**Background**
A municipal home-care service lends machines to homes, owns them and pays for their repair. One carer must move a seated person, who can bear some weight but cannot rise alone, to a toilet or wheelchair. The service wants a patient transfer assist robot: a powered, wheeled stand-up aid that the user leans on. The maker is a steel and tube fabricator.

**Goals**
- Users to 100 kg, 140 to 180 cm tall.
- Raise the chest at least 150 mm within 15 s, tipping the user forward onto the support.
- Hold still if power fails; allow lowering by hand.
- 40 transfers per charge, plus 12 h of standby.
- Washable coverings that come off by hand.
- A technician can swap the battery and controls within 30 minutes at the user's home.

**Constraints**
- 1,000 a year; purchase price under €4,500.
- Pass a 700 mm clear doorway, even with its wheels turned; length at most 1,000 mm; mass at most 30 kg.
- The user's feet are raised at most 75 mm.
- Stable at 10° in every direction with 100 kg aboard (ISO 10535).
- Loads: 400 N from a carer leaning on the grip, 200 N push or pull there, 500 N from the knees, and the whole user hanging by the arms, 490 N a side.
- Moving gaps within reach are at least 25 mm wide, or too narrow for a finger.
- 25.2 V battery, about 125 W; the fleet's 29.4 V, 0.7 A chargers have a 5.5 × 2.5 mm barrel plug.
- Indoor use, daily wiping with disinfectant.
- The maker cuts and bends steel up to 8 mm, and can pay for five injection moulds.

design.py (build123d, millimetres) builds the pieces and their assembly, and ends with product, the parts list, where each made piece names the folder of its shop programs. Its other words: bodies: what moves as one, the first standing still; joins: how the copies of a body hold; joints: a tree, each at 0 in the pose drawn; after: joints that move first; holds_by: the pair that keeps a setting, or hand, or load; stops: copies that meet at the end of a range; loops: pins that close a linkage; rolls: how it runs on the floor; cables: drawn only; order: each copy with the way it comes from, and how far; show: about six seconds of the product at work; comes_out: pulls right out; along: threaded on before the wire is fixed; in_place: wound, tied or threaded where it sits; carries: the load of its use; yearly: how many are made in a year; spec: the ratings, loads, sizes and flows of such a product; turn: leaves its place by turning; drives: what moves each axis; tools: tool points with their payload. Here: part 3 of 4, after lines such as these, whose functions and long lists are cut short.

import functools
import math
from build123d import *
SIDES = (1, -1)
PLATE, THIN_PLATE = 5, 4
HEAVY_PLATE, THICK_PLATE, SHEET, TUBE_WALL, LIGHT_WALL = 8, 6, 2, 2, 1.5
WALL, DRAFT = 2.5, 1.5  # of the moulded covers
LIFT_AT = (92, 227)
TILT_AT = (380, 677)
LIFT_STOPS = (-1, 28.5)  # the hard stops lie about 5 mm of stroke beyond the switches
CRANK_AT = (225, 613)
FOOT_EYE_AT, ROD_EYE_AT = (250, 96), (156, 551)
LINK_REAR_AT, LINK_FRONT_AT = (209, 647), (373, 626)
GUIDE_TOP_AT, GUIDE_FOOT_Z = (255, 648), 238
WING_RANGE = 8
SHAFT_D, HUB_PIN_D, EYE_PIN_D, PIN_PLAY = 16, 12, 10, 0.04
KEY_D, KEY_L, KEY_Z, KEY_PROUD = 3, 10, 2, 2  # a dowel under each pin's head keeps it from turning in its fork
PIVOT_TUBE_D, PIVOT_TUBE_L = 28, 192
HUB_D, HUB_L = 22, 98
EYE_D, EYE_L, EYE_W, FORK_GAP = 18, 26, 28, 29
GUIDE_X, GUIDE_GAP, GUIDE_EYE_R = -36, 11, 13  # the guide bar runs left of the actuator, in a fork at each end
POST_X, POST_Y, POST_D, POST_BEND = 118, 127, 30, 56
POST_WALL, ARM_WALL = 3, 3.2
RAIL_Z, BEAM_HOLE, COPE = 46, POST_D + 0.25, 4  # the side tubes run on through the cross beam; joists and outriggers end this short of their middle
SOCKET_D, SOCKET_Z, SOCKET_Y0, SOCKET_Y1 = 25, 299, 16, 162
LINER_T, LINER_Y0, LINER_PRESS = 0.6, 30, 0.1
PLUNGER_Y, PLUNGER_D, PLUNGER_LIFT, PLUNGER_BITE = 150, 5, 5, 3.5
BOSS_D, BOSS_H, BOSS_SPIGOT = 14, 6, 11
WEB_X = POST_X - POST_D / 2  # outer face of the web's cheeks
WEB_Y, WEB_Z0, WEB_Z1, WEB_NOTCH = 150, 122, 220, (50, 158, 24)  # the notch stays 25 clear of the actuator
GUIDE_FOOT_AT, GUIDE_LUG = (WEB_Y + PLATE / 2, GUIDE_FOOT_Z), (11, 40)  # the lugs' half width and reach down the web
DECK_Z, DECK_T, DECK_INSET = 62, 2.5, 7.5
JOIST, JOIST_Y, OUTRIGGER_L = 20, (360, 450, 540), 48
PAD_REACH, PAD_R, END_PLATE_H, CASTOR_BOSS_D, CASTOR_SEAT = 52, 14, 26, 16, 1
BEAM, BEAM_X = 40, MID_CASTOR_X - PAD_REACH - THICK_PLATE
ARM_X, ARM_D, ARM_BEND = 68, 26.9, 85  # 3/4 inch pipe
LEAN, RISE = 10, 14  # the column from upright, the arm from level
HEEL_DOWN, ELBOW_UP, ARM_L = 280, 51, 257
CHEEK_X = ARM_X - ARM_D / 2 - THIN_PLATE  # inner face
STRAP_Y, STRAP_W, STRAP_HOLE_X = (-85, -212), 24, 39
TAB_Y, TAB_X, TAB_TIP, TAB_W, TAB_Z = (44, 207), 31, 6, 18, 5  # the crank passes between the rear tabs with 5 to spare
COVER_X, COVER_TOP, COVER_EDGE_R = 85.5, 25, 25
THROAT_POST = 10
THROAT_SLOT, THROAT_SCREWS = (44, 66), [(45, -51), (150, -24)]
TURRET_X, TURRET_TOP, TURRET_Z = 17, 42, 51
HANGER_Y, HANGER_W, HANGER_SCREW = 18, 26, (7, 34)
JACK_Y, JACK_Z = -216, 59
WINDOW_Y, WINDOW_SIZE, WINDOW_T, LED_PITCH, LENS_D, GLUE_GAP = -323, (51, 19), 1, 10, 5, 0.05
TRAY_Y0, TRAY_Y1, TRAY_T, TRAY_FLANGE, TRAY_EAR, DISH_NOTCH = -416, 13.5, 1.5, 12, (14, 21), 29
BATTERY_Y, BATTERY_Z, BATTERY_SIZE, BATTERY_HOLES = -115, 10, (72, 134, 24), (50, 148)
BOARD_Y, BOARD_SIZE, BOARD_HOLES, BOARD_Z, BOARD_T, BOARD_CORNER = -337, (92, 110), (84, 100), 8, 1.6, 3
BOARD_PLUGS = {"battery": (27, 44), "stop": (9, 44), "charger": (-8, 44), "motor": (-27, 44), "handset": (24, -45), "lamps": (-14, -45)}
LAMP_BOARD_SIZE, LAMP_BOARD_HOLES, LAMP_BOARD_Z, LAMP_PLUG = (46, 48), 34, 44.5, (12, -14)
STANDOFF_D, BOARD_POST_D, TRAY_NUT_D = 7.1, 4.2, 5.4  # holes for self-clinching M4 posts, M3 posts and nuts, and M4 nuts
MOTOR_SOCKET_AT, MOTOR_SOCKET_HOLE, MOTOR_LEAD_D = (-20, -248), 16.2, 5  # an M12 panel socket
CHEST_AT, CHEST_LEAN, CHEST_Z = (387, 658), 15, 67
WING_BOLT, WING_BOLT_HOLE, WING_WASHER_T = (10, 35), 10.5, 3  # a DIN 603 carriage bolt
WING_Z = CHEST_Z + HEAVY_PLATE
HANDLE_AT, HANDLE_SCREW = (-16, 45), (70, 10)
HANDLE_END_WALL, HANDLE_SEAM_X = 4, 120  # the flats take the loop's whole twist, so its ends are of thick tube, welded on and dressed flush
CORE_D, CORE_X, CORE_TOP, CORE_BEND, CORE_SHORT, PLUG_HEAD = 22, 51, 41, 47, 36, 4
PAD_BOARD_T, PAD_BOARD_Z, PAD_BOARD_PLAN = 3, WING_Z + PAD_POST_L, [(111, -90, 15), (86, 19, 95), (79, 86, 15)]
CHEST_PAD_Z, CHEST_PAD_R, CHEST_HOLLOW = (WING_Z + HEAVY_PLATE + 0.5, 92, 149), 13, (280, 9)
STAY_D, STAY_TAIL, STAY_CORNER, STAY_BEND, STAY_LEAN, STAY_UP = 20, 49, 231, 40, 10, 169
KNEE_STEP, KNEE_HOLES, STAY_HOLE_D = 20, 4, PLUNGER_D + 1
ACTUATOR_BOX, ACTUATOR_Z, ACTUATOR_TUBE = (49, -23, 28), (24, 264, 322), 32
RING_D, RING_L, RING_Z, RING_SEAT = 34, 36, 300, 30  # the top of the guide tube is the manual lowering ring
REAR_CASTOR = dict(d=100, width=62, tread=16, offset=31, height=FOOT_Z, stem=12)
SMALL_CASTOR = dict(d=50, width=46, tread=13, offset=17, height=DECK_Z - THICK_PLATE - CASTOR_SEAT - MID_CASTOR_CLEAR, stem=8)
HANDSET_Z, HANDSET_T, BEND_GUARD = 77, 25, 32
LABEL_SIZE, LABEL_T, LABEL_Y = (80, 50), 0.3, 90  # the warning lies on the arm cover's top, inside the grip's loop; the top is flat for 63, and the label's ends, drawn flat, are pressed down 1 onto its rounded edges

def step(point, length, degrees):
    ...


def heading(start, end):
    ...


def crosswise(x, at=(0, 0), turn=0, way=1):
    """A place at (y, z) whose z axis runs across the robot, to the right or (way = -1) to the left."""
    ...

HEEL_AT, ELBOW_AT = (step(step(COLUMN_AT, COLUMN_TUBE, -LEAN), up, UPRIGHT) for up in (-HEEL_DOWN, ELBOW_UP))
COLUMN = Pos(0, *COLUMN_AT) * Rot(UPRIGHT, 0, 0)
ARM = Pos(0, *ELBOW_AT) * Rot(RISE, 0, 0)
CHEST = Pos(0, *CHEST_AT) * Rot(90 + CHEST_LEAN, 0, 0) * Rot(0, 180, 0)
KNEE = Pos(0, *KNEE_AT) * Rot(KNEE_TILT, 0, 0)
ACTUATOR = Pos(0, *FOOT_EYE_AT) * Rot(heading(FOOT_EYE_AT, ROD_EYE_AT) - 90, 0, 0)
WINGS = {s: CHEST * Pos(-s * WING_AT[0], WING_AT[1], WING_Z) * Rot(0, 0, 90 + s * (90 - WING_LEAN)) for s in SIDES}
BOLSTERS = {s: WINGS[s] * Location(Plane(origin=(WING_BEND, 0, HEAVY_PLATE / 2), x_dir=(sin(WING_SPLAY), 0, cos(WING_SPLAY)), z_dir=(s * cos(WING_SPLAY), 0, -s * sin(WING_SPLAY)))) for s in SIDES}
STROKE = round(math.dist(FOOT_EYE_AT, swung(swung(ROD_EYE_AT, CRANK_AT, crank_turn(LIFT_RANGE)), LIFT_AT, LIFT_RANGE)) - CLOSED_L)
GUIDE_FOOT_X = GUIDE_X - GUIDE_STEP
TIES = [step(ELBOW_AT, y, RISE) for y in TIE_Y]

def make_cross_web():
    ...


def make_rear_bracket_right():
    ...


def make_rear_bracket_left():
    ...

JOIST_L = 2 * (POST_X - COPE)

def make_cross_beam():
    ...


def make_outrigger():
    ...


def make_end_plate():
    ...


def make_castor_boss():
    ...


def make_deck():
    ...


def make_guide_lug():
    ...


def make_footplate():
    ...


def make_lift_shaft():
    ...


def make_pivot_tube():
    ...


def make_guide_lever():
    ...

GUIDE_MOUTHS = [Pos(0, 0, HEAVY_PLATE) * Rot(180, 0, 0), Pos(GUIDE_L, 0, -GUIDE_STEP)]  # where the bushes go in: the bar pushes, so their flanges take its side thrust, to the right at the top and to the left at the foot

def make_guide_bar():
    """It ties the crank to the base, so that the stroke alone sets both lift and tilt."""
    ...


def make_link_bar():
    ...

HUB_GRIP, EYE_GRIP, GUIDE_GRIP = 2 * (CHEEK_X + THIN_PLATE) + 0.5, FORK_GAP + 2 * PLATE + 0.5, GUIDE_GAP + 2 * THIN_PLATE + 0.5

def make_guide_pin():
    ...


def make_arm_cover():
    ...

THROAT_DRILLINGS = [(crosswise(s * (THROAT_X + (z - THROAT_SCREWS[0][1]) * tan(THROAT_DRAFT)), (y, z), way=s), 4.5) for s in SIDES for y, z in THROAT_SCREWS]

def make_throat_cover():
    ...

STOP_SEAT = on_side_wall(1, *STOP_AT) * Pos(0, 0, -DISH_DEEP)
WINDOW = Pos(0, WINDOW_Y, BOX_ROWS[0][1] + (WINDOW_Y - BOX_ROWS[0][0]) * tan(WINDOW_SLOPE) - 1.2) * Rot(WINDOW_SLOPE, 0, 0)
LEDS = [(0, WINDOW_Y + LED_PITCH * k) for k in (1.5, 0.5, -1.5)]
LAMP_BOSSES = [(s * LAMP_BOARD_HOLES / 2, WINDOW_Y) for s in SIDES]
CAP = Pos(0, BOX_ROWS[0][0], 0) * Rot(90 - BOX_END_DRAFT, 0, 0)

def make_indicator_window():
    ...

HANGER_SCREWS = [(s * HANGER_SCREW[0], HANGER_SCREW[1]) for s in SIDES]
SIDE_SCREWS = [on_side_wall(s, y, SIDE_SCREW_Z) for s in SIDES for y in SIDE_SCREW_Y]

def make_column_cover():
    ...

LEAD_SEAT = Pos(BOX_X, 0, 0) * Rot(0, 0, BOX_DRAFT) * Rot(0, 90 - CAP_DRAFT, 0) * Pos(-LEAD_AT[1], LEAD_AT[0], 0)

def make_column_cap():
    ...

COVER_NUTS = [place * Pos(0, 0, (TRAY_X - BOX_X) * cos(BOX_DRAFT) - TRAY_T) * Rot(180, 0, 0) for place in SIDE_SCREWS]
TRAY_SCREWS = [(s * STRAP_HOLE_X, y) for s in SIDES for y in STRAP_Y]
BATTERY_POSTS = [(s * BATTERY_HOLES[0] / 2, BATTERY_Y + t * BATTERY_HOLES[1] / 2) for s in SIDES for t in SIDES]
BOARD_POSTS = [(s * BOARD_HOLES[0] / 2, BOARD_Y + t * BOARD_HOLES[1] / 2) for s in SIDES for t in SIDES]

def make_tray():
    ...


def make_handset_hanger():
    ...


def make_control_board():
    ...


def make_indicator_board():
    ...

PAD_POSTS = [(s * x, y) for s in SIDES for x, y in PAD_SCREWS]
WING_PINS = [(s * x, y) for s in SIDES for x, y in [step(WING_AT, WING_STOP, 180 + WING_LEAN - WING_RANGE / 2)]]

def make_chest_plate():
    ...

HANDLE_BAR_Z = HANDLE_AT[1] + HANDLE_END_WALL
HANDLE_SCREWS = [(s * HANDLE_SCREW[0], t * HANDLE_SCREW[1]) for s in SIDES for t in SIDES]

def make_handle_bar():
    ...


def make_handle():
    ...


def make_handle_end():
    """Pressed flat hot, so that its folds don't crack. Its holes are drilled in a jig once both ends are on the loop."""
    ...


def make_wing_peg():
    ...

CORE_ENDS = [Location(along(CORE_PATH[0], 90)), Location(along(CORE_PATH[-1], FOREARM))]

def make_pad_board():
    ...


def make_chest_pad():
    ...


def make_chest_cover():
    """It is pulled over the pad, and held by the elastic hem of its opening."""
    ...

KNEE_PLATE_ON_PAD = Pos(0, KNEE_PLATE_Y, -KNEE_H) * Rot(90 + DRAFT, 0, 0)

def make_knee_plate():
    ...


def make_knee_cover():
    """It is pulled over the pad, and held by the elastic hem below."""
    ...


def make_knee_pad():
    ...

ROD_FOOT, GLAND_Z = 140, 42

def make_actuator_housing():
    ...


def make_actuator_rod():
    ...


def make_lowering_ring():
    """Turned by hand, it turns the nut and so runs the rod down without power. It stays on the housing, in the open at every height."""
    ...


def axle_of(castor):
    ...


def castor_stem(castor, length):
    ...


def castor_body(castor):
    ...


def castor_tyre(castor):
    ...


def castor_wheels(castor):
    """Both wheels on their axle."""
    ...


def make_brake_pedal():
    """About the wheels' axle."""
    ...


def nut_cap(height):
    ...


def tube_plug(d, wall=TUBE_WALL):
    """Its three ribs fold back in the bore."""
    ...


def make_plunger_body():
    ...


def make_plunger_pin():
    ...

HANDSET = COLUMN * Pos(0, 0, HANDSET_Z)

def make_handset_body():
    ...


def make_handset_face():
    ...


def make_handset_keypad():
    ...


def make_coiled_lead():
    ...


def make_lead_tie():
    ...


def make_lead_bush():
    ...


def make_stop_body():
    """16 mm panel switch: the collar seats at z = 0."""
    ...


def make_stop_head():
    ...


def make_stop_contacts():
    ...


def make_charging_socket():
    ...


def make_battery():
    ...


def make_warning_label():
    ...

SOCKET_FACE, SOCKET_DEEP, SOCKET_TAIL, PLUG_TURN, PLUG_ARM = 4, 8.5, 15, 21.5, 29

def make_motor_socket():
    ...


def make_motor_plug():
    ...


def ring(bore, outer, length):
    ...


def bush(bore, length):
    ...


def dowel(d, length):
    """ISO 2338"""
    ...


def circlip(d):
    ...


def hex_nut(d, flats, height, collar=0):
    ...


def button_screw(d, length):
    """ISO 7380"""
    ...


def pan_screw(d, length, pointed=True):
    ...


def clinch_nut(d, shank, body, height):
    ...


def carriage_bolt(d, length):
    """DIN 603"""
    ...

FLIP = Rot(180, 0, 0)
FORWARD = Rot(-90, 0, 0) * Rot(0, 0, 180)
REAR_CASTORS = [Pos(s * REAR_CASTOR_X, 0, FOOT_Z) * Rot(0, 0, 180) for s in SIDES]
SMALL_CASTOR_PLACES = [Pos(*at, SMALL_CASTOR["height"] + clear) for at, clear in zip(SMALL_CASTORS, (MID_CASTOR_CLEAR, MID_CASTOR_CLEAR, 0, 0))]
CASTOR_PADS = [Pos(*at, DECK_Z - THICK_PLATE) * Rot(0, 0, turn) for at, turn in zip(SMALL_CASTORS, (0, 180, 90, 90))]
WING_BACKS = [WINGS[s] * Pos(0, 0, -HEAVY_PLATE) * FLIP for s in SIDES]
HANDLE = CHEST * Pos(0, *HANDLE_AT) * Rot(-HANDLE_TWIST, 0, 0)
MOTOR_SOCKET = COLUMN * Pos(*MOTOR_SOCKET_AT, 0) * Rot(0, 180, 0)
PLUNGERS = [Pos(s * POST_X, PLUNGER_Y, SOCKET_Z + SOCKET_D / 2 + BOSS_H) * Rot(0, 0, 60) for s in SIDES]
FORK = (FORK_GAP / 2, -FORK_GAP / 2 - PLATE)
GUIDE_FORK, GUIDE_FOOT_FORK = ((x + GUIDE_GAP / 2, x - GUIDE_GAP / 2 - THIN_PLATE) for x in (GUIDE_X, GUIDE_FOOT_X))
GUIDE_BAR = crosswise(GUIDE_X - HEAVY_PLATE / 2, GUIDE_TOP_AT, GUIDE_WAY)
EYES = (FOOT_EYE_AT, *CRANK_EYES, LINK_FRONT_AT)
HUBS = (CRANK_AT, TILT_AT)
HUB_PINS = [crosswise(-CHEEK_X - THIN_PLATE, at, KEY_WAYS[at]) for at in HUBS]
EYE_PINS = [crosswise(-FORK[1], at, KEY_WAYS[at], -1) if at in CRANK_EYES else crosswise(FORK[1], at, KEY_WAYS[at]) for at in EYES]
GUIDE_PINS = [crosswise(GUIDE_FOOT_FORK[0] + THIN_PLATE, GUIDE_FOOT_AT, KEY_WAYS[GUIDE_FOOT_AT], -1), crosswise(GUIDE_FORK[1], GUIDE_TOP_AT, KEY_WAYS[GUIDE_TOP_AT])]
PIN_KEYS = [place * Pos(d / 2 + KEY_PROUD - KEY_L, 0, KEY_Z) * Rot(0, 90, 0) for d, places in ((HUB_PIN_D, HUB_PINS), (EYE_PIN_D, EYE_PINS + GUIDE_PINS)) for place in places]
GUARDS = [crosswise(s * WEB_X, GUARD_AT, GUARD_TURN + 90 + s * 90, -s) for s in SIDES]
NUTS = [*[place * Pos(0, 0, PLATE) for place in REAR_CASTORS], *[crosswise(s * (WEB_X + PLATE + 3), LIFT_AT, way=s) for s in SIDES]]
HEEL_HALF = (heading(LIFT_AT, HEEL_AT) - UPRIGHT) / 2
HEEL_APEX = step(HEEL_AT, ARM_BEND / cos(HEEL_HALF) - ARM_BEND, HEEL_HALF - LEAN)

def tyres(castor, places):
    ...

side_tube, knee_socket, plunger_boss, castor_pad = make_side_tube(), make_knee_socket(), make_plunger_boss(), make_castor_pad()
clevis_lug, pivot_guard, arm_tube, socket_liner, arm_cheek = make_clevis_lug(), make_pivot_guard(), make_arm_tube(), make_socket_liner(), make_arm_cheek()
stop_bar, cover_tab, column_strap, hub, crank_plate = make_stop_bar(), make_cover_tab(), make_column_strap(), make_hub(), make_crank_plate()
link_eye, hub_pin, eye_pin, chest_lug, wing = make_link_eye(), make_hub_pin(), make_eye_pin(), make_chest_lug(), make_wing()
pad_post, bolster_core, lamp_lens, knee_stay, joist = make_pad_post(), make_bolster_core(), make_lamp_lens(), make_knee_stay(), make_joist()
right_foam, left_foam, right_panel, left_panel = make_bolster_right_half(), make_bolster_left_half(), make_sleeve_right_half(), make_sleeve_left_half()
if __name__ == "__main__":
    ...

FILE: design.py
    outrigger, end_plate, castor_boss, handle_end = make_outrigger(), make_end_plate(), make_castor_boss(), make_handle_end()
    guide_lug, guide_lever, guide_pin, pin_key = make_guide_lug(), make_guide_lever(), make_guide_pin(), dowel(KEY_D, KEY_L)
    rear_stem, rear_body, rear_tyre, rear_wheels = castor_stem(REAR_CASTOR, 21.5), castor_body(REAR_CASTOR), castor_tyre(REAR_CASTOR), castor_wheels(REAR_CASTOR)
    small_stem, small_body, small_tyre, small_wheels = castor_stem(SMALL_CASTOR, 8), castor_body(SMALL_CASTOR), castor_tyre(SMALL_CASTOR), castor_wheels(SMALL_CASTOR)
    pedal, plunger_body, plunger_pin, wing_peg, wing_bolt = make_brake_pedal(), make_plunger_body(), make_plunger_pin(), make_wing_peg(), carriage_bolt(*WING_BOLT)
    socket_plug, arm_plug, core_plug, stem_cap, shaft_cap = tube_plug(SOCKET_D, LIGHT_WALL), tube_plug(ARM_D, ARM_WALL), tube_plug(CORE_D), nut_cap(24), nut_cap(18)
    lift_bush, hub_bush, link_bush, hub_clip, eye_clip = bush(SHAFT_D, 17), bush(HUB_PIN_D, 12), bush(EYE_PIN_D, 9), circlip(HUB_PIN_D), circlip(EYE_PIN_D)
    nut_12, nut_10, wide_washer, penny_washer = hex_nut(12, 18, 10.8, 3.6), hex_nut(10, 16, 8.4, 3), ring(13, 37, 3), ring(WING_BOLT_HOLE, 40, WING_WASHER_T)
    post_3, post_4, clinch_3, clinch_4 = ring(3, BOARD_POST_D, BOARD_Z), ring(4, STANDOFF_D, THROAT_POST), clinch_nut(3, BOARD_POST_D, 6.3, 1.5), clinch_nut(4, TRAY_NUT_D, 7.9, 2)
    m3, m4, long_m4, long_m6 = button_screw(3, 6), button_screw(4, 8), button_screw(4, 10), button_screw(6, 20)
    long_tapper, short_tapper, small_tapper = pan_screw(3.5, 13), pan_screw(3.5, 9.5), pan_screw(2.9, 9.5)
    assembly = Compound(children=[
        *[crosswise(s * POST_X, (POST_Y, RAIL_Z)) * side_tube for s in SIDES],  # Side tube
        *[Pos(s * POST_X, SOCKET_Y0, SOCKET_Z) * FORWARD * knee_socket for s in SIDES],  # Knee socket
        *[Pos(s * POST_X, LINER_Y0, SOCKET_Z) * FORWARD * socket_liner for s in SIDES],  # Socket liner

        *[place * Pos(0, 0, -BOSS_H) * plunger_boss for place in PLUNGERS],  # Plunger boss
        Pos(0, WEB_Y + PLATE, WEB_Z0) * Rot(90, 0, 0) * make_cross_web(),  # Cross web-1
        crosswise(WEB_X, LIFT_AT, 90) * make_rear_bracket_right(),  # Right rear bracket-1
        crosswise(-WEB_X, LIFT_AT, 90, -1) * make_rear_bracket_left(),  # Left rear bracket-1
        crosswise(-BEAM_X, (FOOT_EYE_AT[0], DECK_Z - BEAM / 2)) * make_cross_beam(),  # Cross beam-1
        *[crosswise(-JOIST_L / 2, (y, DECK_Z - JOIST / 2)) * joist for y in JOIST_Y],  # Joist
        *[crosswise(s * (POST_X + COPE), (y, DECK_Z - JOIST / 2), 90 - 90 * s, s) * outrigger for s in SIDES for y in JOIST_Y],  # Outrigger
        *[place * crosswise(-PAD_REACH - THICK_PLATE, (0, THICK_PLATE)) * end_plate for place in CASTOR_PADS],  # End plate
        *[place * castor_pad for place in CASTOR_PADS],  # Castor pad
        *[place * castor_boss for place in SMALL_CASTOR_PLACES],  # Castor boss
        *[crosswise(x + THIN_PLATE, GUIDE_FOOT_AT, 180, -1) * guide_lug for x in GUIDE_FOOT_FORK],  # Guide lug
        Pos(0, 0, DECK_Z) * make_deck(),  # Deck-1
        *[crosswise(x, FOOT_EYE_AT) * clevis_lug for x in FORK],  # Clevis lug
        Pos(0, 0, 0) * make_footplate(),  # Footplate-1
        *[place * pivot_guard for place in GUARDS],  # Pivot guard
        *[Pos(s * POST_X, SOCKET_Y0, SOCKET_Z) * Rot(90, 0, 0) * socket_plug for s in SIDES],  # Socket plug
        *[place * plunger_body for place in PLUNGERS],  # Plunger body
        *[place * plunger_pin for place in PLUNGERS],  # Plunger pin
        *[place * rear_stem for place in REAR_CASTORS],  # Rear castor stem
        *[place * rear_body for place in REAR_CASTORS],  # Rear castor body
        *[place * Pos(0, *axle_of(REAR_CASTOR)) * pedal for place in REAR_CASTORS],  # Brake pedal
        *[place * rear_tyre for place in tyres(REAR_CASTOR, REAR_CASTORS)],  # Rear tyre
        *[place * crosswise(0, axle_of(REAR_CASTOR)) * rear_wheels for place in REAR_CASTORS],  # Rear wheels
        *[place * small_stem for place in SMALL_CASTOR_PLACES],  # Small castor stem
        *[place * small_body for place in SMALL_CASTOR_PLACES],  # Small castor body
        *[place * small_tyre for place in tyres(SMALL_CASTOR, SMALL_CASTOR_PLACES)],  # Small tyre
        *[place * crosswise(0, axle_of(SMALL_CASTOR)) * small_wheels for place in SMALL_CASTOR_PLACES],  # Small wheels
        crosswise(0, LIFT_AT) * make_lift_shaft(),  # Lift shaft-1
        *[crosswise(s * (WEB_X + PLATE), LIFT_AT, way=s) * wide_washer for s in SIDES],  # Shaft washer
        *[place * nut_12 for place in NUTS],  # Lock nut
        *[place * stem_cap for place in NUTS[:2]],  # Stem cap
        *[place * shaft_cap for place in NUTS[2:]],  # Shaft cap
        crosswise(0, LIFT_AT) * make_pivot_tube(),  # Pivot tube-1
        *[crosswise(s * PIVOT_TUBE_L / 2, LIFT_AT, way=s) * lift_bush for s in SIDES],  # Lift bush
        *[crosswise(s * ARM_X, LIFT_AT) * arm_tube for s in SIDES],  # Arm tube
        *[ARM * Pos(s * ARM_X, ARM_L, 0) * FORWARD * arm_plug for s in SIDES],  # Arm plug
        *[ARM * crosswise(x) * arm_cheek for x in (CHEEK_X, -CHEEK_X - THIN_PLATE)],  # Arm cheek
        *[crosswise(0, at) * stop_bar for at in TIES],  # Stop bar
        *[ARM * Pos(s * TAB_X, y, TAB_Z) * Rot(0, 0, 90 - 90 * s) * cover_tab for s in SIDES for y in TAB_Y],  # Cover tab
        *[COLUMN * Pos(0, y, -PLATE) * column_strap for y in STRAP_Y],  # Column strap
        *[ARM * crosswise(s * CHEEK_X, at, way=s) * post_4 for s in SIDES for at in THROAT_SCREWS],  # Throat post
        *[crosswise(0, at) * hub for at in HUBS],  # Hub
        *[crosswise(s * HUB_L / 2, at, way=s) * hub_bush for at in HUBS for s in SIDES],  # Hub bush
        *[place * hub_pin for place in HUB_PINS],  # Hub pin
        *[place * Pos(0, 0, HUB_GRIP) * hub_clip for place in HUB_PINS],  # Hub circlip
        *[crosswise(x + PLATE, CRANK_AT, way=-1) * crank_plate for x in FORK],  # Crank plate
        *[crosswise(x, CRANK_AT) * guide_lever for x in GUIDE_FORK],  # Guide lever
        GUIDE_BAR * make_guide_bar(),  # Guide bar-1
        *[GUIDE_BAR * mouth * FLIP * link_bush for mouth in GUIDE_MOUTHS],  # Guide bush
        *[place * guide_pin for place in GUIDE_PINS],  # Guide pin
        *[place * Pos(0, 0, GUIDE_GRIP) * eye_clip for place in GUIDE_PINS],  # Guide circlip
        crosswise(-HEAVY_PLATE / 2, LINK_REAR_AT, heading(LINK_REAR_AT, LINK_FRONT_AT)) * make_link_bar(),  # Link bar-1
        *[crosswise(0, at) * link_eye for at in EYES[2:]],  # Link eye
        *[crosswise(s * EYE_L / 2, at, way=s) * link_bush for at in EYES[2:] for s in SIDES],  # Link bush
        *[place * eye_pin for place in EYE_PINS],  # Eye pin
        *[place * Pos(0, 0, EYE_GRIP) * eye_clip for place in EYE_PINS],  # Eye circlip
        *[place * pin_key for place in PIN_KEYS],  # Pin key
        ACTUATOR * make_actuator_housing(),  # Actuator housing-1
        ACTUATOR * make_actuator_rod(),  # Actuator rod-1
        ACTUATOR * Pos(0, 0, RING_Z) * make_lowering_ring(),  # Lowering ring-1
        ARM * make_arm_cover(),  # Arm cover-1
        ARM * Pos(0, LABEL_Y, COVER_TOP) * make_warning_label(),  # Warning label-1
        *[ARM * Pos(s * TAB_X, y, TAB_Z) * FLIP * long_tapper for s in SIDES for y in TAB_Y],  # Arm cover screw
        ARM * make_throat_cover(),  # Throat cover-1
        *[ARM * place * Pos(0, 0, 0.04) * m4 for place, _ in THROAT_DRILLINGS],  # Throat screw
        COLUMN * make_tray(),  # Tray-1
        *[COLUMN * Pos(*at, TRAY_T) * clinch_4 for at in TRAY_SCREWS],  # Tray nut
        *[COLUMN * Pos(*at, -PLATE) * FLIP * long_m4 for at in TRAY_SCREWS],  # Tray screw
        MOTOR_SOCKET * make_motor_socket(),  # Motor socket-1
        MOTOR_SOCKET * Pos(0, 0, -TRAY_T) * FLIP * hex_nut(16, 19, 3),  # Motor socket nut-1
        MOTOR_SOCKET * make_motor_plug(),  # Motor plug-1
        *[COLUMN * place * clinch_3 for place in COVER_NUTS],  # Cover nut
        *[COLUMN * Pos(*at, 0) * post_4 for at in BATTERY_POSTS],  # Battery post
        COLUMN * Pos(0, BATTERY_Y, BATTERY_Z) * make_battery(),  # Battery-1
        *[COLUMN * Pos(*at, BATTERY_Z + 3) * m4 for at in BATTERY_POSTS],  # Battery screw
        *[COLUMN * Pos(*at, 0) * post_3 for at in BOARD_POSTS],  # Board post
        COLUMN * Pos(0, BOARD_Y, BOARD_Z) * make_control_board(),  # Control board-1
        *[COLUMN * Pos(*at, BOARD_Z + BOARD_T) * m3 for at in BOARD_POSTS],  # Board screw
        COLUMN * make_column_cover(),  # Column cover-1
        *[COLUMN * place * m3 for place in SIDE_SCREWS],  # Column screw
        COLUMN * CAP * make_column_cap(),  # Column cap-1
        COLUMN * WINDOW * make_indicator_window(),  # Indicator window-1
        *[COLUMN * WINDOW * Pos(x, y - WINDOW_Y, 0) * lamp_lens for x, y in LEDS],  # Lamp lens
        COLUMN * Pos(0, WINDOW_Y, LAMP_BOARD_Z - BOARD_T) * make_indicator_board(),  # Indicator board-1
        *[COLUMN * Pos(*at, LAMP_BOARD_Z - BOARD_T) * FLIP * small_tapper for at in LAMP_BOSSES],  # Indicator screw
        COLUMN * STOP_SEAT * make_stop_body(),  # Stop button body-1
        COLUMN * STOP_SEAT * make_stop_head(),  # Stop button head-1
        COLUMN * STOP_SEAT * Pos(0, 0, -WALL - 4) * ring(16, 20, 4),  # Stop button nut-1
        COLUMN * STOP_SEAT * make_stop_contacts(),  # Stop button contacts-1
        COLUMN * Pos(0, JACK_Y, JACK_Z) * make_charging_socket(),  # Charging socket-1
        COLUMN * Pos(0, JACK_Y, JACK_Z - WALL - 4) * hex_nut(12, 14, 4),  # Charging socket nut-1
        COLUMN * Pos(0, HANGER_SCREW[1], TURRET_Z) * Rot(0, 0, 90) * make_handset_hanger(),  # Handset hanger-1
        *[COLUMN * Pos(*at, TURRET_Z + SHEET) * short_tapper for at in HANGER_SCREWS],  # Hanger screw
        HANDSET * make_handset_body(),  # Handset body-1
        HANDSET * Pos(0, 0, HANDSET_T - 1.5) * make_handset_face(),  # Handset face-1
        HANDSET * Pos(0, 0, HANDSET_T) * make_handset_keypad(),  # Handset keypad-1
        Pos(0, 0, 0) * make_coiled_lead(),  # Coiled lead-1
        COLUMN * CAP * LEAD_SEAT * make_lead_bush(),  # Lead bush-1
        Pos(ARM_X, *HEEL_APEX) * Rot(HEEL_HALF - LEAN, 0, 0) * make_lead_tie(),  # Lead tie-1
        CHEST * Pos(0, 0, CHEST_Z) * make_chest_plate(),  # Chest plate-1
        *[crosswise(x, CHEST_AT, CHEST_LEAN) * chest_lug for x in FORK],  # Chest lug
        CHEST * Pos(0, HANDLE_AT[0], HANDLE_BAR_Z) * make_handle_bar(),  # Handle bar-1
        HANDLE * make_handle(),  # Handle-1
        *[CHEST * Pos(0, *HANDLE_AT) * Rot(0, 0, 90 + s * 90) * handle_end for s in SIDES],  # Handle end
        *[CHEST * Pos(x, HANDLE_AT[0] + y, HANDLE_AT[1] - HANDLE_END_WALL) * FLIP * long_m6 for x, y in HANDLE_SCREWS],  # Handle screw
        *[CHEST * Pos(*at, CHEST_Z) * wing_peg for at in WING_PINS],  # Wing peg
        CHEST * Pos(0, 0, PAD_BOARD_Z - PAD_BOARD_T) * make_pad_board(),  # Pad board-1
        *[CHEST * Pos(*at, WING_Z) * pad_post for at in PAD_POSTS],  # Pad post
        *[CHEST * Pos(*at, CHEST_Z) * FLIP * long_m6 for at in PAD_POSTS],  # Pad screw
        CHEST * make_chest_pad(),  # Chest pad-1
        CHEST * make_chest_cover(),  # Chest cover-1
        *[WINGS[s] * wing for s in SIDES],  # Wing
        *[WINGS[s] * Pos(0, 0, HEAVY_PLATE) * wing_bolt for s in SIDES],  # Wing bolt
        *[place * penny_washer for place in WING_BACKS],  # Wing washer
        *[place * Pos(0, 0, WING_WASHER_T) * nut_10 for place in WING_BACKS],  # Wing nut
        *[BOLSTERS[s] * bolster_core for s in SIDES],  # Bolster core
        *[BOLSTERS[s] * end * core_plug for s in SIDES for end in CORE_ENDS],  # Core plug
        *[BOLSTERS[s] * right_foam for s in SIDES],  # Bolster right half
        *[BOLSTERS[s] * left_foam for s in SIDES],  # Bolster left half
        *[BOLSTERS[s] * right_panel for s in SIDES],  # Sleeve right half
        *[BOLSTERS[s] * left_panel for s in SIDES],  # Sleeve left half
        *[crosswise(s * POST_X, (STAY_CORNER, SOCKET_Z)) * knee_stay for s in SIDES],  # Knee stay
        KNEE * KNEE_PLATE_ON_PAD * make_knee_plate(),  # Knee plate-1
        KNEE * make_knee_pad(),  # Knee pad-1
        KNEE * make_knee_cover(),  # Knee cover-1
    ])


# ---- Product

def copies(name, *numbers):
    return [f"{name}-{n}" for n in numbers]


def pair(name):
    return copies(name, 1, 2)


def four(name):
    return copies(name, 1, 2, 3, 4)


def spot(place, *point):
    return [round(v, 3) for v in (place * Pos(*point)).position]


def way(place, *direction):
    return [round(v, 5) for v in (place * Pos(*direction)).position - place.position]


def made(folder, material, finish, **more):
    return {"folder": folder, "material": material, "finish": finish, **more}


def bought(name, material, finish, grams, **more):
    return {"bought": name, "material": material, "finish": finish, "grams": grams, **more}


def thread(male, d, pitch, start, end):
    return {"male": male, "d": d, "pitch": pitch, "from": start, "to": end}


def pivot(name, on, moves, at, x=0, **more):
    return {"name": name, "type": "hinge", "on": on, "moves": moves, "at": [x, *at], "axis": [1, 0, 0], **more}


def put(names, direction=None, travel=30):
    return {"put": [names] if isinstance(names, str) else names, **({"from": direction, "travel": travel} if direction else {})}


def from_sides(right, left, travel=30):
    return [put(right, RIGHT, travel), put(left, LEFT, travel)]


def each(names, others, join):
    """Joins the copies one to one, or all of them to a single copy."""
    return [[a, b, join] for a, b in zip(names, [others] * len(names) if isinstance(others, str) else others)]


def castor_parts(kind, k):
    return [f"{kind} castor stem-{k}", f"{kind} castor body-{k}", *copies(f"{kind} tyre", 2 * k - 1, 2 * k), f"{kind} wheels-{k}"]


RIGHT, LEFT, AHEAD, BEHIND, ABOVE, BELOW = [1, 0, 0], [-1, 0, 0], [0, 1, 0], [0, -1, 0], [0, 0, 1], [0, 0, -1]
COLUMN_BACK, COLUMN_FRONT, COLUMN_UP, COLUMN_DOWN = way(COLUMN, 0, 0, 1), way(COLUMN, 0, 0, -1), way(COLUMN, 0, 1, 0), way(COLUMN, 0, -1, 0)
ARM_UP, ARM_DOWN, ARM_OUT = way(ARM, 0, 0, 1), way(ARM, 0, 0, -1), way(ARM, 0, 1, 0)
CHEST_FRONT, CHEST_BACK = way(CHEST, 0, 0, 1), way(CHEST, 0, 0, -1)
STEEL, STRONG_STEEL = "mild steel S235", "structural steel S355"
WHITE, BLACK, LILAC, GREY, BEIGE, FOAM = "#f2f2f4 paint", "#2e2e30 paint", "#dcc3e8 plastic", "#d2d2d6 plastic", "#e6cfa4 fabric", "#2e2e30 plastic"
ACTUATOR_NAME = f"in-line linear actuator for hoists 24 V 5 A, 4000 N, 10 mm/s, stroke {STROKE}, self-locking screw with safety nut, end switches, pull switch, manual lowering ring on the guide tube, IPX4"
MOTOR_SOCKET_NAME = "M12 T-coded power socket, panel, front mount, 63 V DC, 12 A"
REAR_NAME, SMALL_NAME = "twin-wheel castor 100, M12 stem, total brake, 100 kg", "low heavy-duty twin-wheel castor 50, 53 high, M8 x 8 with locking patch, 80 kg"
PLUNGER_NAME, HANDSET_NAME = "ring-pull index plunger M8 x 1, pin 5", "two-button handset 5 V with hook, coiled lead and strain relief"
STOP_NAME, JACK_NAME = "emergency stop button for a 16 mm hole, with a 28 mm collar and a 30 mm head, twist release, 1 NC, 5 A", "DC barrel socket, panel 5.5 x 2.5, M12, 30 V 5 A"
BUSH = ("mild steel strip with sintered bronze and PTFE lining", "tin-plated steel")
CASTORS = [("Rear", k + 1, f"{name} rear", REAR_CASTORS[k], REAR_CASTOR) for k, name in enumerate(("right", "left"))]
CASTORS += [("Small", k + 1, name, SMALL_CASTOR_PLACES[k], SMALL_CASTOR) for k, name in enumerate(("right middle", "left middle", "right front", "left front"))]
HANDS = [(1, 1, "right"), (2, -1, "left")]
JOISTS, OUTRIGGERS = copies("Joist", 1, 2, 3), copies("Outrigger", 1, 2, 3, 4, 5, 6)
ACTUATOR_PARTS, COLUMN_SCREWS, COVER_NUT_NAMES = ["Actuator housing-1", "Actuator rod-1", "Lowering ring-1"], copies("Column screw", *range(1, 7)), copies("Cover nut", *range(1, 7))
BOLSTER_HALVES, SLEEVE_HALVES = ("Bolster right half", "Bolster left half"), ("Sleeve right half", "Sleeve left half")
KEYS = {pin: f"Pin key-{k}" for k, pin in enumerate(pair("Hub pin") + four("Eye pin") + pair("Guide pin"), 1)}
HANDSET_PARTS = ["Handset body-1", "Handset face-1", "Handset keypad-1"]


def keyed(*pins):
    return [*pins, *[KEYS[pin] for pin in pins]]


def in_column(x, y, z, *direction):
    return ["arm", spot(COLUMN, x, y, z), way(COLUMN, *direction)]


def on_actuator(x, y, z, *direction):
    return ["actuator", spot(ACTUATOR, x, y, z), way(ACTUATOR, *direction)]


def at_plug(name, way_z=-1):
    x, y = BOARD_PLUGS[name]
    return in_column(x, BOARD_Y + y, BOARD_Z + BOARD_T, 0, 0, way_z)


def cable(d, finish, *through):
    return {"d": d, "finish": finish, "through": list(through)}


product = {
    "name": "Patient transfer assist robot",
    "yearly": 1000,
    "pieces": {
        "Side tube": made("side_tube", STRONG_STEEL, WHITE),
        "Knee socket": made("knee_socket", STEEL, WHITE),
        "Socket liner": made("socket_liner", "PTFE", "white plastic"),
        "Plunger boss": made("plunger_boss", STEEL, WHITE),
        "Cross web": made("cross_web", STRONG_STEEL, WHITE),
        "Right rear bracket": made("rear_bracket_right", STRONG_STEEL, WHITE),
        "Left rear bracket": made("rear_bracket_left", STRONG_STEEL, WHITE),
        "Cross beam": made("cross_beam", STEEL, WHITE),
        "Joist": made("joist", STEEL, WHITE),
        "Outrigger": made("outrigger", STEEL, WHITE),
        "End plate": made("end_plate", STRONG_STEEL, WHITE),
        "Castor pad": made("castor_pad", STRONG_STEEL, WHITE),
        "Castor boss": made("castor_boss", STRONG_STEEL, WHITE),
        "Deck": made("deck", STRONG_STEEL, WHITE),
        "Clevis lug": made("clevis_lug", STEEL, WHITE),
        "Guide lug": made("guide_lug", STRONG_STEEL, WHITE),
        "Footplate": made("footplate", "ABS", LILAC),
        "Pivot guard": made("pivot_guard", "ABS", LILAC),
        "Lift shaft": made("lift_shaft", "steel C45", "zinc steel"),
        "Pivot tube": made("pivot_tube", STRONG_STEEL, WHITE),
        "Arm tube": made("arm_tube", STRONG_STEEL, WHITE),
        "Arm cheek": made("arm_cheek", STRONG_STEEL, WHITE),
        "Stop bar": made("stop_bar", STRONG_STEEL, WHITE),
        "Cover tab": made("cover_tab", STEEL, WHITE),
        "Column strap": made("column_strap", STEEL, WHITE),
        "Hub": made("hub", STRONG_STEEL, BLACK),
        "Hub pin": made("hub_pin", "steel C45", "zinc steel"),
        "Crank plate": made("crank_plate", STRONG_STEEL, BLACK),
        "Guide lever": made("guide_lever", STRONG_STEEL, BLACK),
        "Guide bar": made("guide_bar", STRONG_STEEL, WHITE),
        "Guide pin": made("guide_pin", "steel C45", "zinc steel"),
        "Link bar": made("link_bar", STRONG_STEEL, BLACK),
        "Link eye": made("link_eye", STRONG_STEEL, BLACK),
        "Eye pin": made("eye_pin", "steel C45", "zinc steel"),
        "Arm cover": made("arm_cover", "ABS", LILAC),
        "Throat cover": made("throat_cover", "ABS", LILAC),
        "Tray": made("tray", "galvanised steel DX51D", "zinc steel"),
        "Control board": made("control_board", "FR4", "green"),
        "Indicator board": made("indicator_board", "FR4", "green"),
        "Column cover": made("column_cover", "PC-ABS V0", GREY),
        "Column cap": made("column_cap", "PC-ABS V0", GREY),
        "Indicator window": made("indicator_window", "acrylic", "#2b3340 plastic"),
        "Handset hanger": made("handset_hanger", "stainless steel 304", "stainless steel"),
        "Chest plate": made("chest_plate", STRONG_STEEL, BLACK),
        "Chest lug": made("chest_lug", STRONG_STEEL, BLACK),
        "Handle bar": made("handle_bar", STRONG_STEEL, BLACK),
        "Handle": made("handle", STRONG_STEEL, WHITE),
        "Pad board": made("pad_board", STRONG_STEEL, "zinc steel"),
        "Pad post": made("pad_post", STRONG_STEEL, "zinc steel"),
        "Chest pad": made("chest_pad", "foam", FOAM),
        "Chest cover": made("chest_cover", "fabric", BEIGE),
        "Wing": made("wing", STRONG_STEEL, BLACK),
        "Wing peg": made("wing_peg", STRONG_STEEL, BLACK),
        "Bolster core": made("bolster_core", STRONG_STEEL, BLACK),
        "Bolster right half": made("bolster_right_half", "foam", FOAM),
        "Bolster left half": made("bolster_left_half", "foam", FOAM),
        "Sleeve right half": made("sleeve_right_half", "fabric", BEIGE),
        "Sleeve left half": made("sleeve_left_half", "fabric", BEIGE),
        "Knee stay": made("knee_stay", "stainless steel 304", "chrome"),  # polished, not plated
        "Knee plate": made("knee_plate", "stainless steel 304", "stainless steel"),
        "Knee pad": made("knee_pad", "foam", FOAM),
        "Knee cover": made("knee_cover", "fabric", BEIGE),
        "Handle end": made("handle_end", STRONG_STEEL, WHITE),
        "Actuator housing": bought(ACTUATOR_NAME, "aluminium and plastic", "#bcbcc2 plastic", 1650),
        "Actuator rod": bought(ACTUATOR_NAME, "stainless steel", "chrome", 550),
        "Lowering ring": bought(ACTUATOR_NAME, "pa6", "#b0b0b6 plastic", 8),
        "Rear castor stem": bought(REAR_NAME, "zinc steel", "zinc steel", 75, threads=[thread(True, 12, 1.75, [0, 0, 0], [0, 0, 21.5])]),
        "Rear castor body": bought(REAR_NAME, "pa6", "#f2f2f4 plastic", 210),
        "Brake pedal": bought(REAR_NAME, "pa6", "#38383a plastic", 15),
        "Rear tyre": bought(REAR_NAME, "polyurethane", "#38383a plastic", 36),
        "Rear wheels": bought(REAR_NAME, "pa6", "#c4c4c8 plastic", 170),
        "Small castor stem": bought(SMALL_NAME, "zinc steel", "zinc steel", 17, threads=[thread(True, 8, 1.25, [0, 0, 0], [0, 0, 8])]),
        "Small castor body": bought(SMALL_NAME, "pa6", "#c4c4c8 plastic", 48),
        "Small tyre": bought(SMALL_NAME, "polyurethane", "#38383a plastic", 8),
        "Small wheels": bought(SMALL_NAME, "pa6", "#c4c4c8 plastic", 40),
        "Plunger body": bought(PLUNGER_NAME, "stainless steel", "chrome", 8, threads=[thread(True, 8, 1, [0, 0, -8], [0, 0, 0])]),
        "Plunger pin": bought(PLUNGER_NAME, "stainless steel", "chrome", 9),
        "Socket plug": bought("ribbed end plug for tube dia. 25 x 1.5", "polyethylene", "#f2f2f4 plastic", 2.2, flexible=True),  # of the three plugs only the ribs are flexible
        "Arm plug": bought("ribbed end plug for tube dia. 26.9 x 3.2", "polyethylene", "#f2f2f4 plastic", 2.5, flexible=True),
        "Core plug": bought("ribbed end plug for tube dia. 22 x 2", "polyethylene", "black plastic", 1.8, flexible=True),
        "Stem cap": bought("push-on cap for an M12 nut, 24 high", "polyethylene", "#f2f2f4 plastic", 5),
        "Shaft cap": bought("push-on cap for an M12 nut, 18 high", "polyethylene", "#f2f2f4 plastic", 4),
        "Lift bush": bought("flanged composite bush 16 x 18 x 17, flange 24", *BUSH, 8.3),
        "Hub bush": bought("flanged composite bush 12 x 14 x 12, flange 20", *BUSH, 4.9),
        "Link bush": bought("flanged composite bush 10 x 12 x 9, flange 18", *BUSH, 3.4),
        "Guide bush": bought("flanged composite bush 10 x 12 x 9, flange 18", *BUSH, 3.4),
        "Hub circlip": bought("shaft circlip DIN 471 12 x 1, groove 11.5 x 1.1", "spring steel", "blackened spring steel", 0.5),
        "Eye circlip": bought("shaft circlip DIN 471 10 x 1, groove 9.6 x 1.1", "spring steel", "blackened spring steel", 0.43),
        "Guide circlip": bought("shaft circlip DIN 471 10 x 1, groove 9.6 x 1.1", "spring steel", "blackened spring steel", 0.43),
        "Shaft washer": bought("large washer ISO7093 M12, 37 x 3", "mild steel", WHITE, 22),
        "Wing bolt": bought("carriage bolt M10 x 35, DIN 603, class 8.8", "steel", "blackened steel", 30, threads=[thread(True, 10, 1.5, [0, 0, -WING_BOLT[1]], [0, 0, -9])]),
        "Wing washer": bought("penny washer M10, 40 x 3", "mild steel", "blackened steel", 27),
        "Battery": bought("lithium-ion battery pack 7S 25.2 V 2.5 Ah 10 A in a hard case with screw lugs, with protection board and thermistor", "cells in plastic", "#2f5fa8 plastic", 430),
        "Stop button body": bought(STOP_NAME, "pa6", "#8e8e92 plastic", 8, threads=[thread(True, 16, 1, [0, 0, -9.5], [0, 0, 0])]),
        "Stop button contacts": bought(STOP_NAME, "pa6", "grey plastic", 5),
        "Stop button head": bought(STOP_NAME, "pa6", "#e23a36 plastic", 8),
        "Stop button nut": bought(STOP_NAME, "pa6", "grey plastic", 0.6, threads=[thread(False, 16, 1, [0, 0, 0], [0, 0, 4])]),
        "Charging socket": bought(JACK_NAME, "pa6, glass-filled", "black plastic", 2.5, threads=[thread(True, 12, 1, [0, 0, -14], [0, 0, 0])]),
        "Charging socket nut": bought(JACK_NAME, "brass, nickel-plated", "nickel", 2, threads=[thread(False, 12, 1, [0, 0, 0], [0, 0, 4])]),
        "Handset body": bought(HANDSET_NAME, "abs", "#a9a9ad plastic", 110),
        "Handset face": bought(HANDSET_NAME, "abs", "#e0e0e2 plastic", 8),
        "Handset keypad": bought(HANDSET_NAME, "polyester", "#c8145a plastic", 2.5),
        "Coiled lead": bought(HANDSET_NAME, "rubber", "#b4b4b8 plastic", 70),
        "Lead bush": bought(HANDSET_NAME, "rubber", "#58585c plastic", 1.2),
        "Lead tie": bought("cable tie 3.6 x 200", "pa66", "#b4b4b8 plastic", 0.8),
        "Warning label": bought("self-adhesive polyester label 80 x 50, printed under a clear film: Free the brakes before moving the empty machine. Never force it against a sill", "polyester", "#f4c20d plastic", 1.7),
        "Lamp lens": bought("LED lens for a 5 mm hole, smoked, translucent", "polycarbonate", "#16181c plastic", 0.04),
        "Motor socket": bought(MOTOR_SOCKET_NAME, "brass, nickel plated", "nickel", 21, threads=[thread(True, 16, 1.5, [0, 0, -SOCKET_TAIL], [0, 0, 0]), thread(False, 12, 1, [0, 0, -5], [0, 0, SOCKET_FACE])]),
        "Motor socket nut": bought(MOTOR_SOCKET_NAME, "brass, nickel plated", "nickel", 2.8, threads=[thread(False, 16, 1.5, [0, 0, 0], [0, 0, 3])]),
        "Motor plug": bought("M12 T-coded power plug, angled, 63 V DC, 12 A", "pa66 and brass", "black plastic", 23, threads=[thread(True, 12, 1, [0, 0, SOCKET_FACE - SOCKET_DEEP], [0, 0, SOCKET_FACE])]),
        "Lock nut": {"bought": "ISO7040 M12"},
        "Wing nut": {"bought": "ISO7040 M10", "finish": "blackened steel"},
        "Pin key": {"bought": "ISO2338 3x10"},
        "Cover nut": {"bought": "CLINCH M3"},
        "Tray nut": {"bought": "CLINCH M4"},
        "Battery post": {"bought": "STANDOFF M4x10"},

        "Board post": {"bought": "STANDOFF M3x8"},
        "Throat post": {"bought": "STANDOFF M4x10"},
        "Arm cover screw": {"bought": "TAPPING 3.5x13"},
        "Hanger screw": {"bought": "TAPPING 3.5x9.5"},
        "Indicator screw": {"bought": "TAPPING 2.9x9.5"},
        "Board screw": {"bought": "ISO7380 M3x6"},
        "Column screw": {"bought": "ISO7380 M3x6", "finish": "zinc steel"},
        "Tray screw": {"bought": "ISO7380 M4x10"},
        "Battery screw": {"bought": "ISO7380 M4x8"},
        "Throat screw": {"bought": "ISO7380 M4x8"},
        "Pad screw": {"bought": "ISO7380 M6x20", "finish": "blackened steel"},
        "Handle screw": {"bought": "ISO7380 M6x20", "finish": "blackened steel"},  # class 10.9, at 10 N m
    },
    "bodies": {
        "base": ["Cross beam-1"],
        "arm": [
            "Pivot tube-1", *pair("Lift bush"), *pair("Arm tube"), *pair("Arm plug"), *pair("Arm cheek"), *pair("Stop bar"), *four("Cover tab"), *pair("Column strap"),
            *four("Throat post"), *keyed(*pair("Hub pin")), *pair("Hub circlip"), "Arm cover-1", "Warning label-1", *four("Arm cover screw"), "Throat cover-1", *four("Throat screw"), "Tray-1", *four("Tray screw"),
            *four("Tray nut"), "Motor socket-1", "Motor socket nut-1", "Motor plug-1", *COVER_NUT_NAMES, *copies("Lamp lens", 1, 2, 3), *four("Battery post"), "Battery-1", *four("Battery screw"), *four("Board post"), "Control board-1", *four("Board screw"), "Column cover-1", *COLUMN_SCREWS, "Column cap-1",
            "Indicator window-1", "Indicator board-1", *pair("Indicator screw"), "Stop button body-1", "Stop button nut-1", "Stop button contacts-1", "Charging socket-1", "Charging socket nut-1", "Handset hanger-1",
            *pair("Hanger screw"), *HANDSET_PARTS, "Coiled lead-1", "Lead bush-1", "Lead tie-1"],
        "stop button": ["Stop button head-1"],
        "crank": ["Hub-1", *pair("Hub bush"), *pair("Crank plate"), *pair("Guide lever"), *keyed("Eye pin-2", "Eye pin-3", "Guide pin-2"), *copies("Eye circlip", 2, 3), "Guide circlip-2"],
        "guide bar": ["Guide bar-1", *pair("Guide bush")],
        "link": ["Link bar-1", *pair("Link eye"), *four("Link bush")],
        "chest": [
            "Hub-2", *copies("Hub bush", 3, 4), *pair("Chest lug"), "Chest plate-1", "Handle bar-1", "Handle-1", *pair("Handle end"), *four("Handle screw"), *pair("Wing peg"), "Pad board-1", *four("Pad post"),
            *four("Pad screw"), "Chest pad-1", "Chest cover-1", *keyed("Eye pin-4"), "Eye circlip-4"],
        "actuator": ["Actuator housing-1"],
        "rod": ["Actuator rod-1"],
        "lowering ring": ["Lowering ring-1"],
        "knee support": [*pair("Knee stay"), "Knee plate-1", "Knee pad-1", "Knee cover-1"],
        **{f"{hand} wing": [f"{name}-{k}" for name in ("Wing", "Wing bolt", "Wing washer", "Wing nut", "Bolster core", *BOLSTER_HALVES, *SLEEVE_HALVES)] + copies("Core plug", 2 * k - 1, 2 * k) for k, _, hand in HANDS},
        **{f"{hand} plunger": [f"Plunger pin-{k}"] for k, _, hand in HANDS},
        **{f"{hand} pedal": [f"Brake pedal-{k}"] for k, _, hand in HANDS},
        **{f"{name} castor": [f"{kind} castor body-{k}"] for kind, k, name, *_ in CASTORS},
        **{f"{name} wheels": castor_parts(kind, k)[2:] for kind, k, name, *_ in CASTORS},
    },
    "joins": [  # the welds are MAG fillets, TIG on the knee frame; the base's jig holds the six castor seats to 0.5 in height; machine screws go in with threadlocker
        *each(pair("Side tube") + pair("End plate") + pair("Clevis lug") + ["Deck-1"], "Cross beam-1", "weld"),
        *each(copies("End plate", 3, 4), pair("Side tube"), "weld"),
        *each(four("End plate") + four("Castor boss"), 2 * four("Castor pad"), "weld"),
        *[join for k in (1, 2) for join in each(JOISTS + OUTRIGGERS[3 * k - 3:3 * k], f"Side tube-{k}", "weld")],
        *each(JOISTS + OUTRIGGERS + four("Castor pad"), "Deck-1", "weld"),
        *each(pair("Side tube") + pair("Guide lug") + ["Right rear bracket-1", "Left rear bracket-1"], "Cross web-1", "weld"),
        *each(pair("Knee socket"), pair("Side tube"), "weld"),
        *each(pair("Plunger boss"), pair("Knee socket"), "weld"),
        *each(pair("Arm tube"), "Pivot tube-1", "weld"),
        *each(pair("Arm cheek"), pair("Arm tube"), "weld"),
        *[join for k in (1, 2) for join in each(pair("Column strap"), f"Arm tube-{k}", "weld") + each(pair("Stop bar") + copies("Cover tab", 2 * k - 1, 2 * k), f"Arm cheek-{k}", "weld")],
        *each(pair("Crank plate") + pair("Guide lever"), "Hub-1", "weld"),
        *each(pair("Link eye"), "Link bar-1", "weld"),
        *[join for name in ("Hub-2", "Handle bar-1", "Chest plate-1") for join in each(pair("Chest lug"), name, "weld")],
        *each(pair("Handle end"), "Handle-1", "weld"),  # TIG butt welds through the loop's wall, in a jig that holds both flats in one plane
        *each(four("Pad post"), "Pad board-1", "weld"),
        *each(pair("Bolster core"), pair("Wing"), "weld"),
        *each(pair("Knee stay"), "Knee plate-1", "weld"),
        *[join for name in BOLSTER_HALVES for join in each(pair(name), pair("Bolster core"), "glue")],
        *each(*map(pair, BOLSTER_HALVES), "glue"),
        *each(*map(pair, SLEEVE_HALVES), "sew"),
        *each(pair("Socket liner"), pair("Knee socket"), "press"),
        *each(pair("Lift bush"), "Pivot tube-1", "press"),
        *each(four("Hub bush"), copies("Hub", 1, 1, 2, 2), "press"),
        *each(four("Link bush"), copies("Link eye", 1, 1, 2, 2), "press"),
        *each(pair("Socket plug"), pair("Knee socket"), "press"),
        *each(pair("Arm plug"), pair("Arm tube"), "press"),
        *each(four("Core plug"), copies("Bolster core", 1, 1, 2, 2), "press"),
        *each(pair("Stem cap") + pair("Shaft cap"), four("Lock nut"), "press"),
        *each(pair("Guide bush"), "Guide bar-1", "press"),
        *each(pair("Pivot guard"), ["Right rear bracket-1", "Left rear bracket-1"], "glue"),
        *each(four("Throat post"), copies("Arm cheek", 1, 1, 2, 2), "press"),  # all posts are self-clinching: the plate flows into their groove
        *each(four("Board post") + four("Battery post") + four("Tray nut") + COVER_NUT_NAMES, "Tray-1", "press"),
        *each(pair("Wing peg"), "Chest plate-1", "weld"),
        *each(list(KEYS.values()), list(KEYS), "press"),
        *each(pair("Hub circlip"), pair("Hub pin"), "snap"),
        *each(four("Eye circlip"), four("Eye pin"), "snap"),
        *each(pair("Guide circlip"), pair("Guide pin"), "snap"),
        ["Footplate-1", "Deck-1", "glue"],  # by double-sided tape
        ["Warning label-1", "Arm cover-1", "glue"],  # self-adhesive
        ["Chest pad-1", "Pad board-1", "overmould"],
        ["Knee pad-1", "Knee plate-1", "glue"],
        ["Column cap-1", "Column cover-1", "glue"],
        *each(["Column cover-1", *copies("Lamp lens", 1, 2, 3)], "Indicator window-1", "glue"),
        ["Handset body-1", "Handset hanger-1", "rests"],
        ["Lead tie-1", "Arm tube-1", "tie"],
    ],
    "joints": [
        # Seven joints and three loops leave one freedom, which the actuator's screw holds
        pivot("lift", "base", "arm", LIFT_AT, range=list(LIFT_STOPS)),
        pivot("tilt", "arm", "chest", TILT_AT),
        pivot("guide", "base", "guide bar", GUIDE_FOOT_AT, x=GUIDE_FOOT_X),
        pivot("crank", "arm", "crank", CRANK_AT),
        pivot("link", "crank", "link", LINK_REAR_AT),
        pivot("actuator swing", "base", "actuator", FOOT_EYE_AT),
        {"name": "stroke", "type": "slide", "on": "actuator", "moves": "rod", "at": spot(ACTUATOR, 0, 0, ACTUATOR_Z[2]), "axis": way(ACTUATOR, 0, 0, 1), "range": [0, STROKE]},
        {"name": "manual lowering", "type": "hinge", "on": "actuator", "moves": "lowering ring", "at": spot(ACTUATOR, 0, 0, RING_Z), "axis": way(ACTUATOR, 0, 0, 1)},
        {"name": "knee", "type": "slide", "on": "base", "moves": "knee support", "at": [POST_X, PLUNGER_Y, SOCKET_Z], "axis": AHEAD, "range": [-KNEE_STEP, SOCKET_Y1 - STAY_TAIL + 3], "comes_out": True,
         "after": {f"{hand} plunger": PLUNGER_LIFT for *_, hand in HANDS}},
        {"name": "stop", "type": "slide", "on": "arm", "moves": "stop button", "at": spot(COLUMN * STOP_SEAT, 0, 0, 11), "axis": way(COLUMN * STOP_SEAT, 0, 0, -1), "range": [0, 4]},
        *[{"name": f"{hand} wing", "type": "hinge", "on": "chest", "moves": f"{hand} wing", "at": spot(WINGS[s], 0, 0, -HEAVY_PLATE / 2), "axis": way(CHEST, 0, 0, s), "range": [0, WING_RANGE],
           "holds_by": [f"Wing-{k}", "Chest plate-1"]} for k, s, hand in HANDS],  # set to the user with a spanner, and clamped at 45 N m
        *[{"name": f"{hand} plunger", "type": "slide", "on": "base", "moves": f"{hand} plunger", "at": spot(PLUNGERS[k - 1], 0, 0, 0), "axis": ABOVE, "range": [0, PLUNGER_LIFT]} for k, _, hand in HANDS],
        *[{"name": f"{name} swivel", "type": "hinge", "on": "base", "moves": f"{name} castor", "at": spot(place, 0, 0, -10), "axis": ABOVE} for _, _, name, place, _ in CASTORS],
        *[{"name": f"{name} wheels", "type": "hinge", "on": f"{name} castor", "moves": f"{name} wheels", "at": spot(place, 0, *axle_of(castor)), "axis": RIGHT} for _, _, name, place, castor in CASTORS],
        *[{"name": f"{hand} brake", "type": "hinge", "on": f"{hand} rear castor", "moves": f"{hand} pedal", "at": spot(REAR_CASTORS[k - 1], 0, *axle_of(REAR_CASTOR)), "axis": RIGHT, "range": [0, 15],
           "holds_by": [f"Brake pedal-{k}", f"Rear castor body-{k}"]} for k, _, hand in HANDS],
    ],
    "loops": [
        {"between": ["link", "chest"], "at": [0, *LINK_FRONT_AT], "axis": RIGHT},
        {"between": ["rod", "crank"], "at": [0, *ROD_EYE_AT], "axis": RIGHT},
        {"between": ["guide bar", "crank"], "at": [GUIDE_X, *GUIDE_TOP_AT], "axis": RIGHT},
    ],
    "stops": [
        *[{"joint": "lift", "at": at, "between": ["Crank plate-1", "Stop bar-1"]} for at in LIFT_STOPS],
        *[{"joint": f"{hand} wing", "at": at, "between": [f"Wing-{k}", f"Wing peg-{3 - k}"]} for k, _, hand in HANDS for at in (0, WING_RANGE)],
    ],
    "drives": [{"joint": "stroke", "by": ["Actuator housing-1", "Actuator rod-1"], "rated": 4000, "peak": 5000, "speed": 10, "brake": True}],  # its brake is the self-locking screw
    "tools": [{"on": "Chest pad-1", "at": spot(CHEST, 0, 0, CHEST_PAD_Z[2] - 10), "payload_kg": 100}],  # the whole user, though the feet and knees carry a part
    "rolls": {"along": AHEAD, "wheels": [[f"{name} wheels", f"{kind} tyre-{2 * k}"] for kind, k, name, *_ in CASTORS]},
    "carries": [{"on": ["Chest pad-1"], "newtons": 981}, {"on": ["Footplate-1"], "newtons": 981}],
    # Electrics
    # VBAT: 25.2 V (21 to 29.4) from the battery, through the 7.5 A fuse F1. Battery lead 2 x 1 mm2 to J1.
    # VMOT: VBAT through the stop button's NC contact, 5 A at most. Stop lead 2 x 1 mm2 to J2: the button cuts the drive and both relay coils.
    # +5V: 50 mA from VBAT by the regulator U1, for the controller U2, the buzzer, the lamps and the handset.
    # Actuator: relays K1 (up) and K2 (down) reverse it and short it at rest; Q1 ramps it and the shunt R1 measures it.
    #   Lead 2 x 1 mm2 from J3 through the M12 socket in the tray. Its screw holds the load without power, so it needs no brake output.
    #   Its end switches lie inside it, in series with the motor. So does its pull switch, which stops the lowering at 150 N of pull, when the support lands on something.
    #   Without power the carer lowers the user by turning the fluted ring on its guide tube.
    # Charger: 29.4 V, 0.7 A from the socket to J4, through F2 and the silicon diode D1. U2 senses it, and then only lowers.
    # Handset: two hold-to-run buttons and their return, to J5. Indicator board: three LEDs and their return, from J6. No plug fits another's socket.
    # The four leads from the cover lie in loops, so that it can be laid beside the tray with them plugged in.
    "cables": [
        cable(4, "red rubber", in_column(27, BATTERY_Y - BATTERY_SIZE[1] / 2, 22, 0, -1, 0), in_column(27, -250, 14, 0, -1, 0), in_column(27, -280, 27, 0, -1, 0), at_plug("battery")),
        cable(4, "yellow rubber", ["arm", spot(COLUMN * STOP_SEAT, 0, 0, -28), way(COLUMN * STOP_SEAT, 0, 0, -1)], in_column(-24, -240, 40, -0.5, 1, 0), in_column(-32, -180, 43, 0, 1, 0),
              in_column(-8, -155, 45, 1, 0, 0), in_column(18, -182, 44, 0, -1, -0.2), in_column(13, -240, 20, -0.1, -1, 0), in_column(9, -279, 27, 0, -1, 0), at_plug("stop")),
        cable(3, "black rubber", in_column(0, JACK_Y, JACK_Z - 18, 0, 0, -1), in_column(-14, -206, 24, -1, 0.3, -0.4), in_column(-38, -226, 20, 0, -1, 0), in_column(-36, -266, 24, 0.4, -1, 0.3),
              in_column(-14, -262, 30, 0.5, 1, -0.3), in_column(-2, -232, 16, 1, 0, -0.5), in_column(3, -258, 12, -0.3, -1, 0.2), in_column(-7, -281, 24, -0.2, -1, 0), at_plug("charger")),
        cable(4, "grey rubber", in_column(LAMP_PLUG[0], WINDOW_Y + LAMP_PLUG[1], LAMP_BOARD_Z - BOARD_T, 0, 0, -1), in_column(28, -350, 27, 1, -1, 0), in_column(35, -380, 34, -0.2, -1, 0.2),
              in_column(0, -399, 40, -1, 0, 0), in_column(-35, -378, 35, 0, 1, 0), in_column(-22, -358, 31, 1, -0.2, 0), at_plug("lamps")),
        cable(3.5, "grey rubber", ["arm", spot(COLUMN * CAP * LEAD_SEAT, 0, 0, -8), way(COLUMN * CAP * LEAD_SEAT, 0, 0, -1)], in_column(-15, -416, 22, -1, 0, 0), in_column(-30, -404, 20, 0, 1, 0),
              in_column(-12, -396, 22, 1, 0, 0), in_column(12, -392, 27, 1, 0.6, 0), at_plug("handset")),
        cable(MOTOR_LEAD_D, "black rubber", at_plug("motor", 1), in_column(-25, -277, 36, 0, 1, 0.3), in_column(-21, -262, 39, 0, 1, 0), in_column(*MOTOR_SOCKET_AT, SOCKET_TAIL, 0, 0, -1)),
        cable(MOTOR_LEAD_D, "grey rubber", ["arm", spot(MOTOR_SOCKET, 0, -PLUG_ARM, PLUG_TURN), COLUMN_DOWN], in_column(-16, -345, -27, 0, -1, -0.1), ["base", [-10, 100, 135], [0, 0.6, -0.8]],
              ["base", [-4, WEB_Y, 102], AHEAD], on_actuator(0, ACTUATOR_BOX[1] - 6, GLAND_Z, 0, 1, 0)),
    ],
    "order": [
        # The frames are reamed in line after welding and coated before their bushes go in; these steps leave that out
        {"group": "base frame", "steps": [
            put("Cross beam-1"), put(pair("Side tube"), BEHIND, 340), put(JOISTS, AHEAD, 220), *from_sides(OUTRIGGERS[:3], OUTRIGGERS[3:]), put(four("End plate"), ABOVE),
            put(four("Castor pad"), ABOVE), put(four("Castor boss"), ABOVE), put(pair("Clevis lug"), ABOVE), put("Deck-1", ABOVE, 60),
            put("Cross web-1", AHEAD, 100), put(["Right rear bracket-1", "Left rear bracket-1"], BEHIND, 60), put(pair("Knee socket"), ABOVE), put(pair("Plunger boss"), ABOVE),
            put(pair("Guide lug"), ABOVE), put(pair("Socket liner"), AHEAD, 140)]},
        *[{"group": f"{hand} cheek", "steps": [put(f"Arm cheek-{k}"), put(copies("Throat post", 2 * k - 1, 2 * k), [-s, 0, 0], 15)]} for k, s, hand in HANDS],
        {"group": "cheeks", "steps": [put("@right cheek"), put(pair("Stop bar"), LEFT, 10), put("@left cheek", LEFT, 10)]},
        {"group": "arm frame", "steps": [
            put("Pivot tube-1"), put(pair("Arm tube"), [0, *step((0, 0), 1, heading(LIFT_AT, HEEL_AT))]), put(pair("Column strap"), COLUMN_BACK), put("@cheeks", ARM_DOWN, 60), put(four("Cover tab"), ARM_UP),
            put(pair("Arm plug"), ARM_OUT, 20), *from_sides("Lift bush-1", "Lift bush-2")]},
        *[{"group": pin, "steps": [put(pin), put(key, way(place, 0, 0, 1), 15)]} for (pin, key), place in zip(KEYS.items(), PIN_KEYS)],
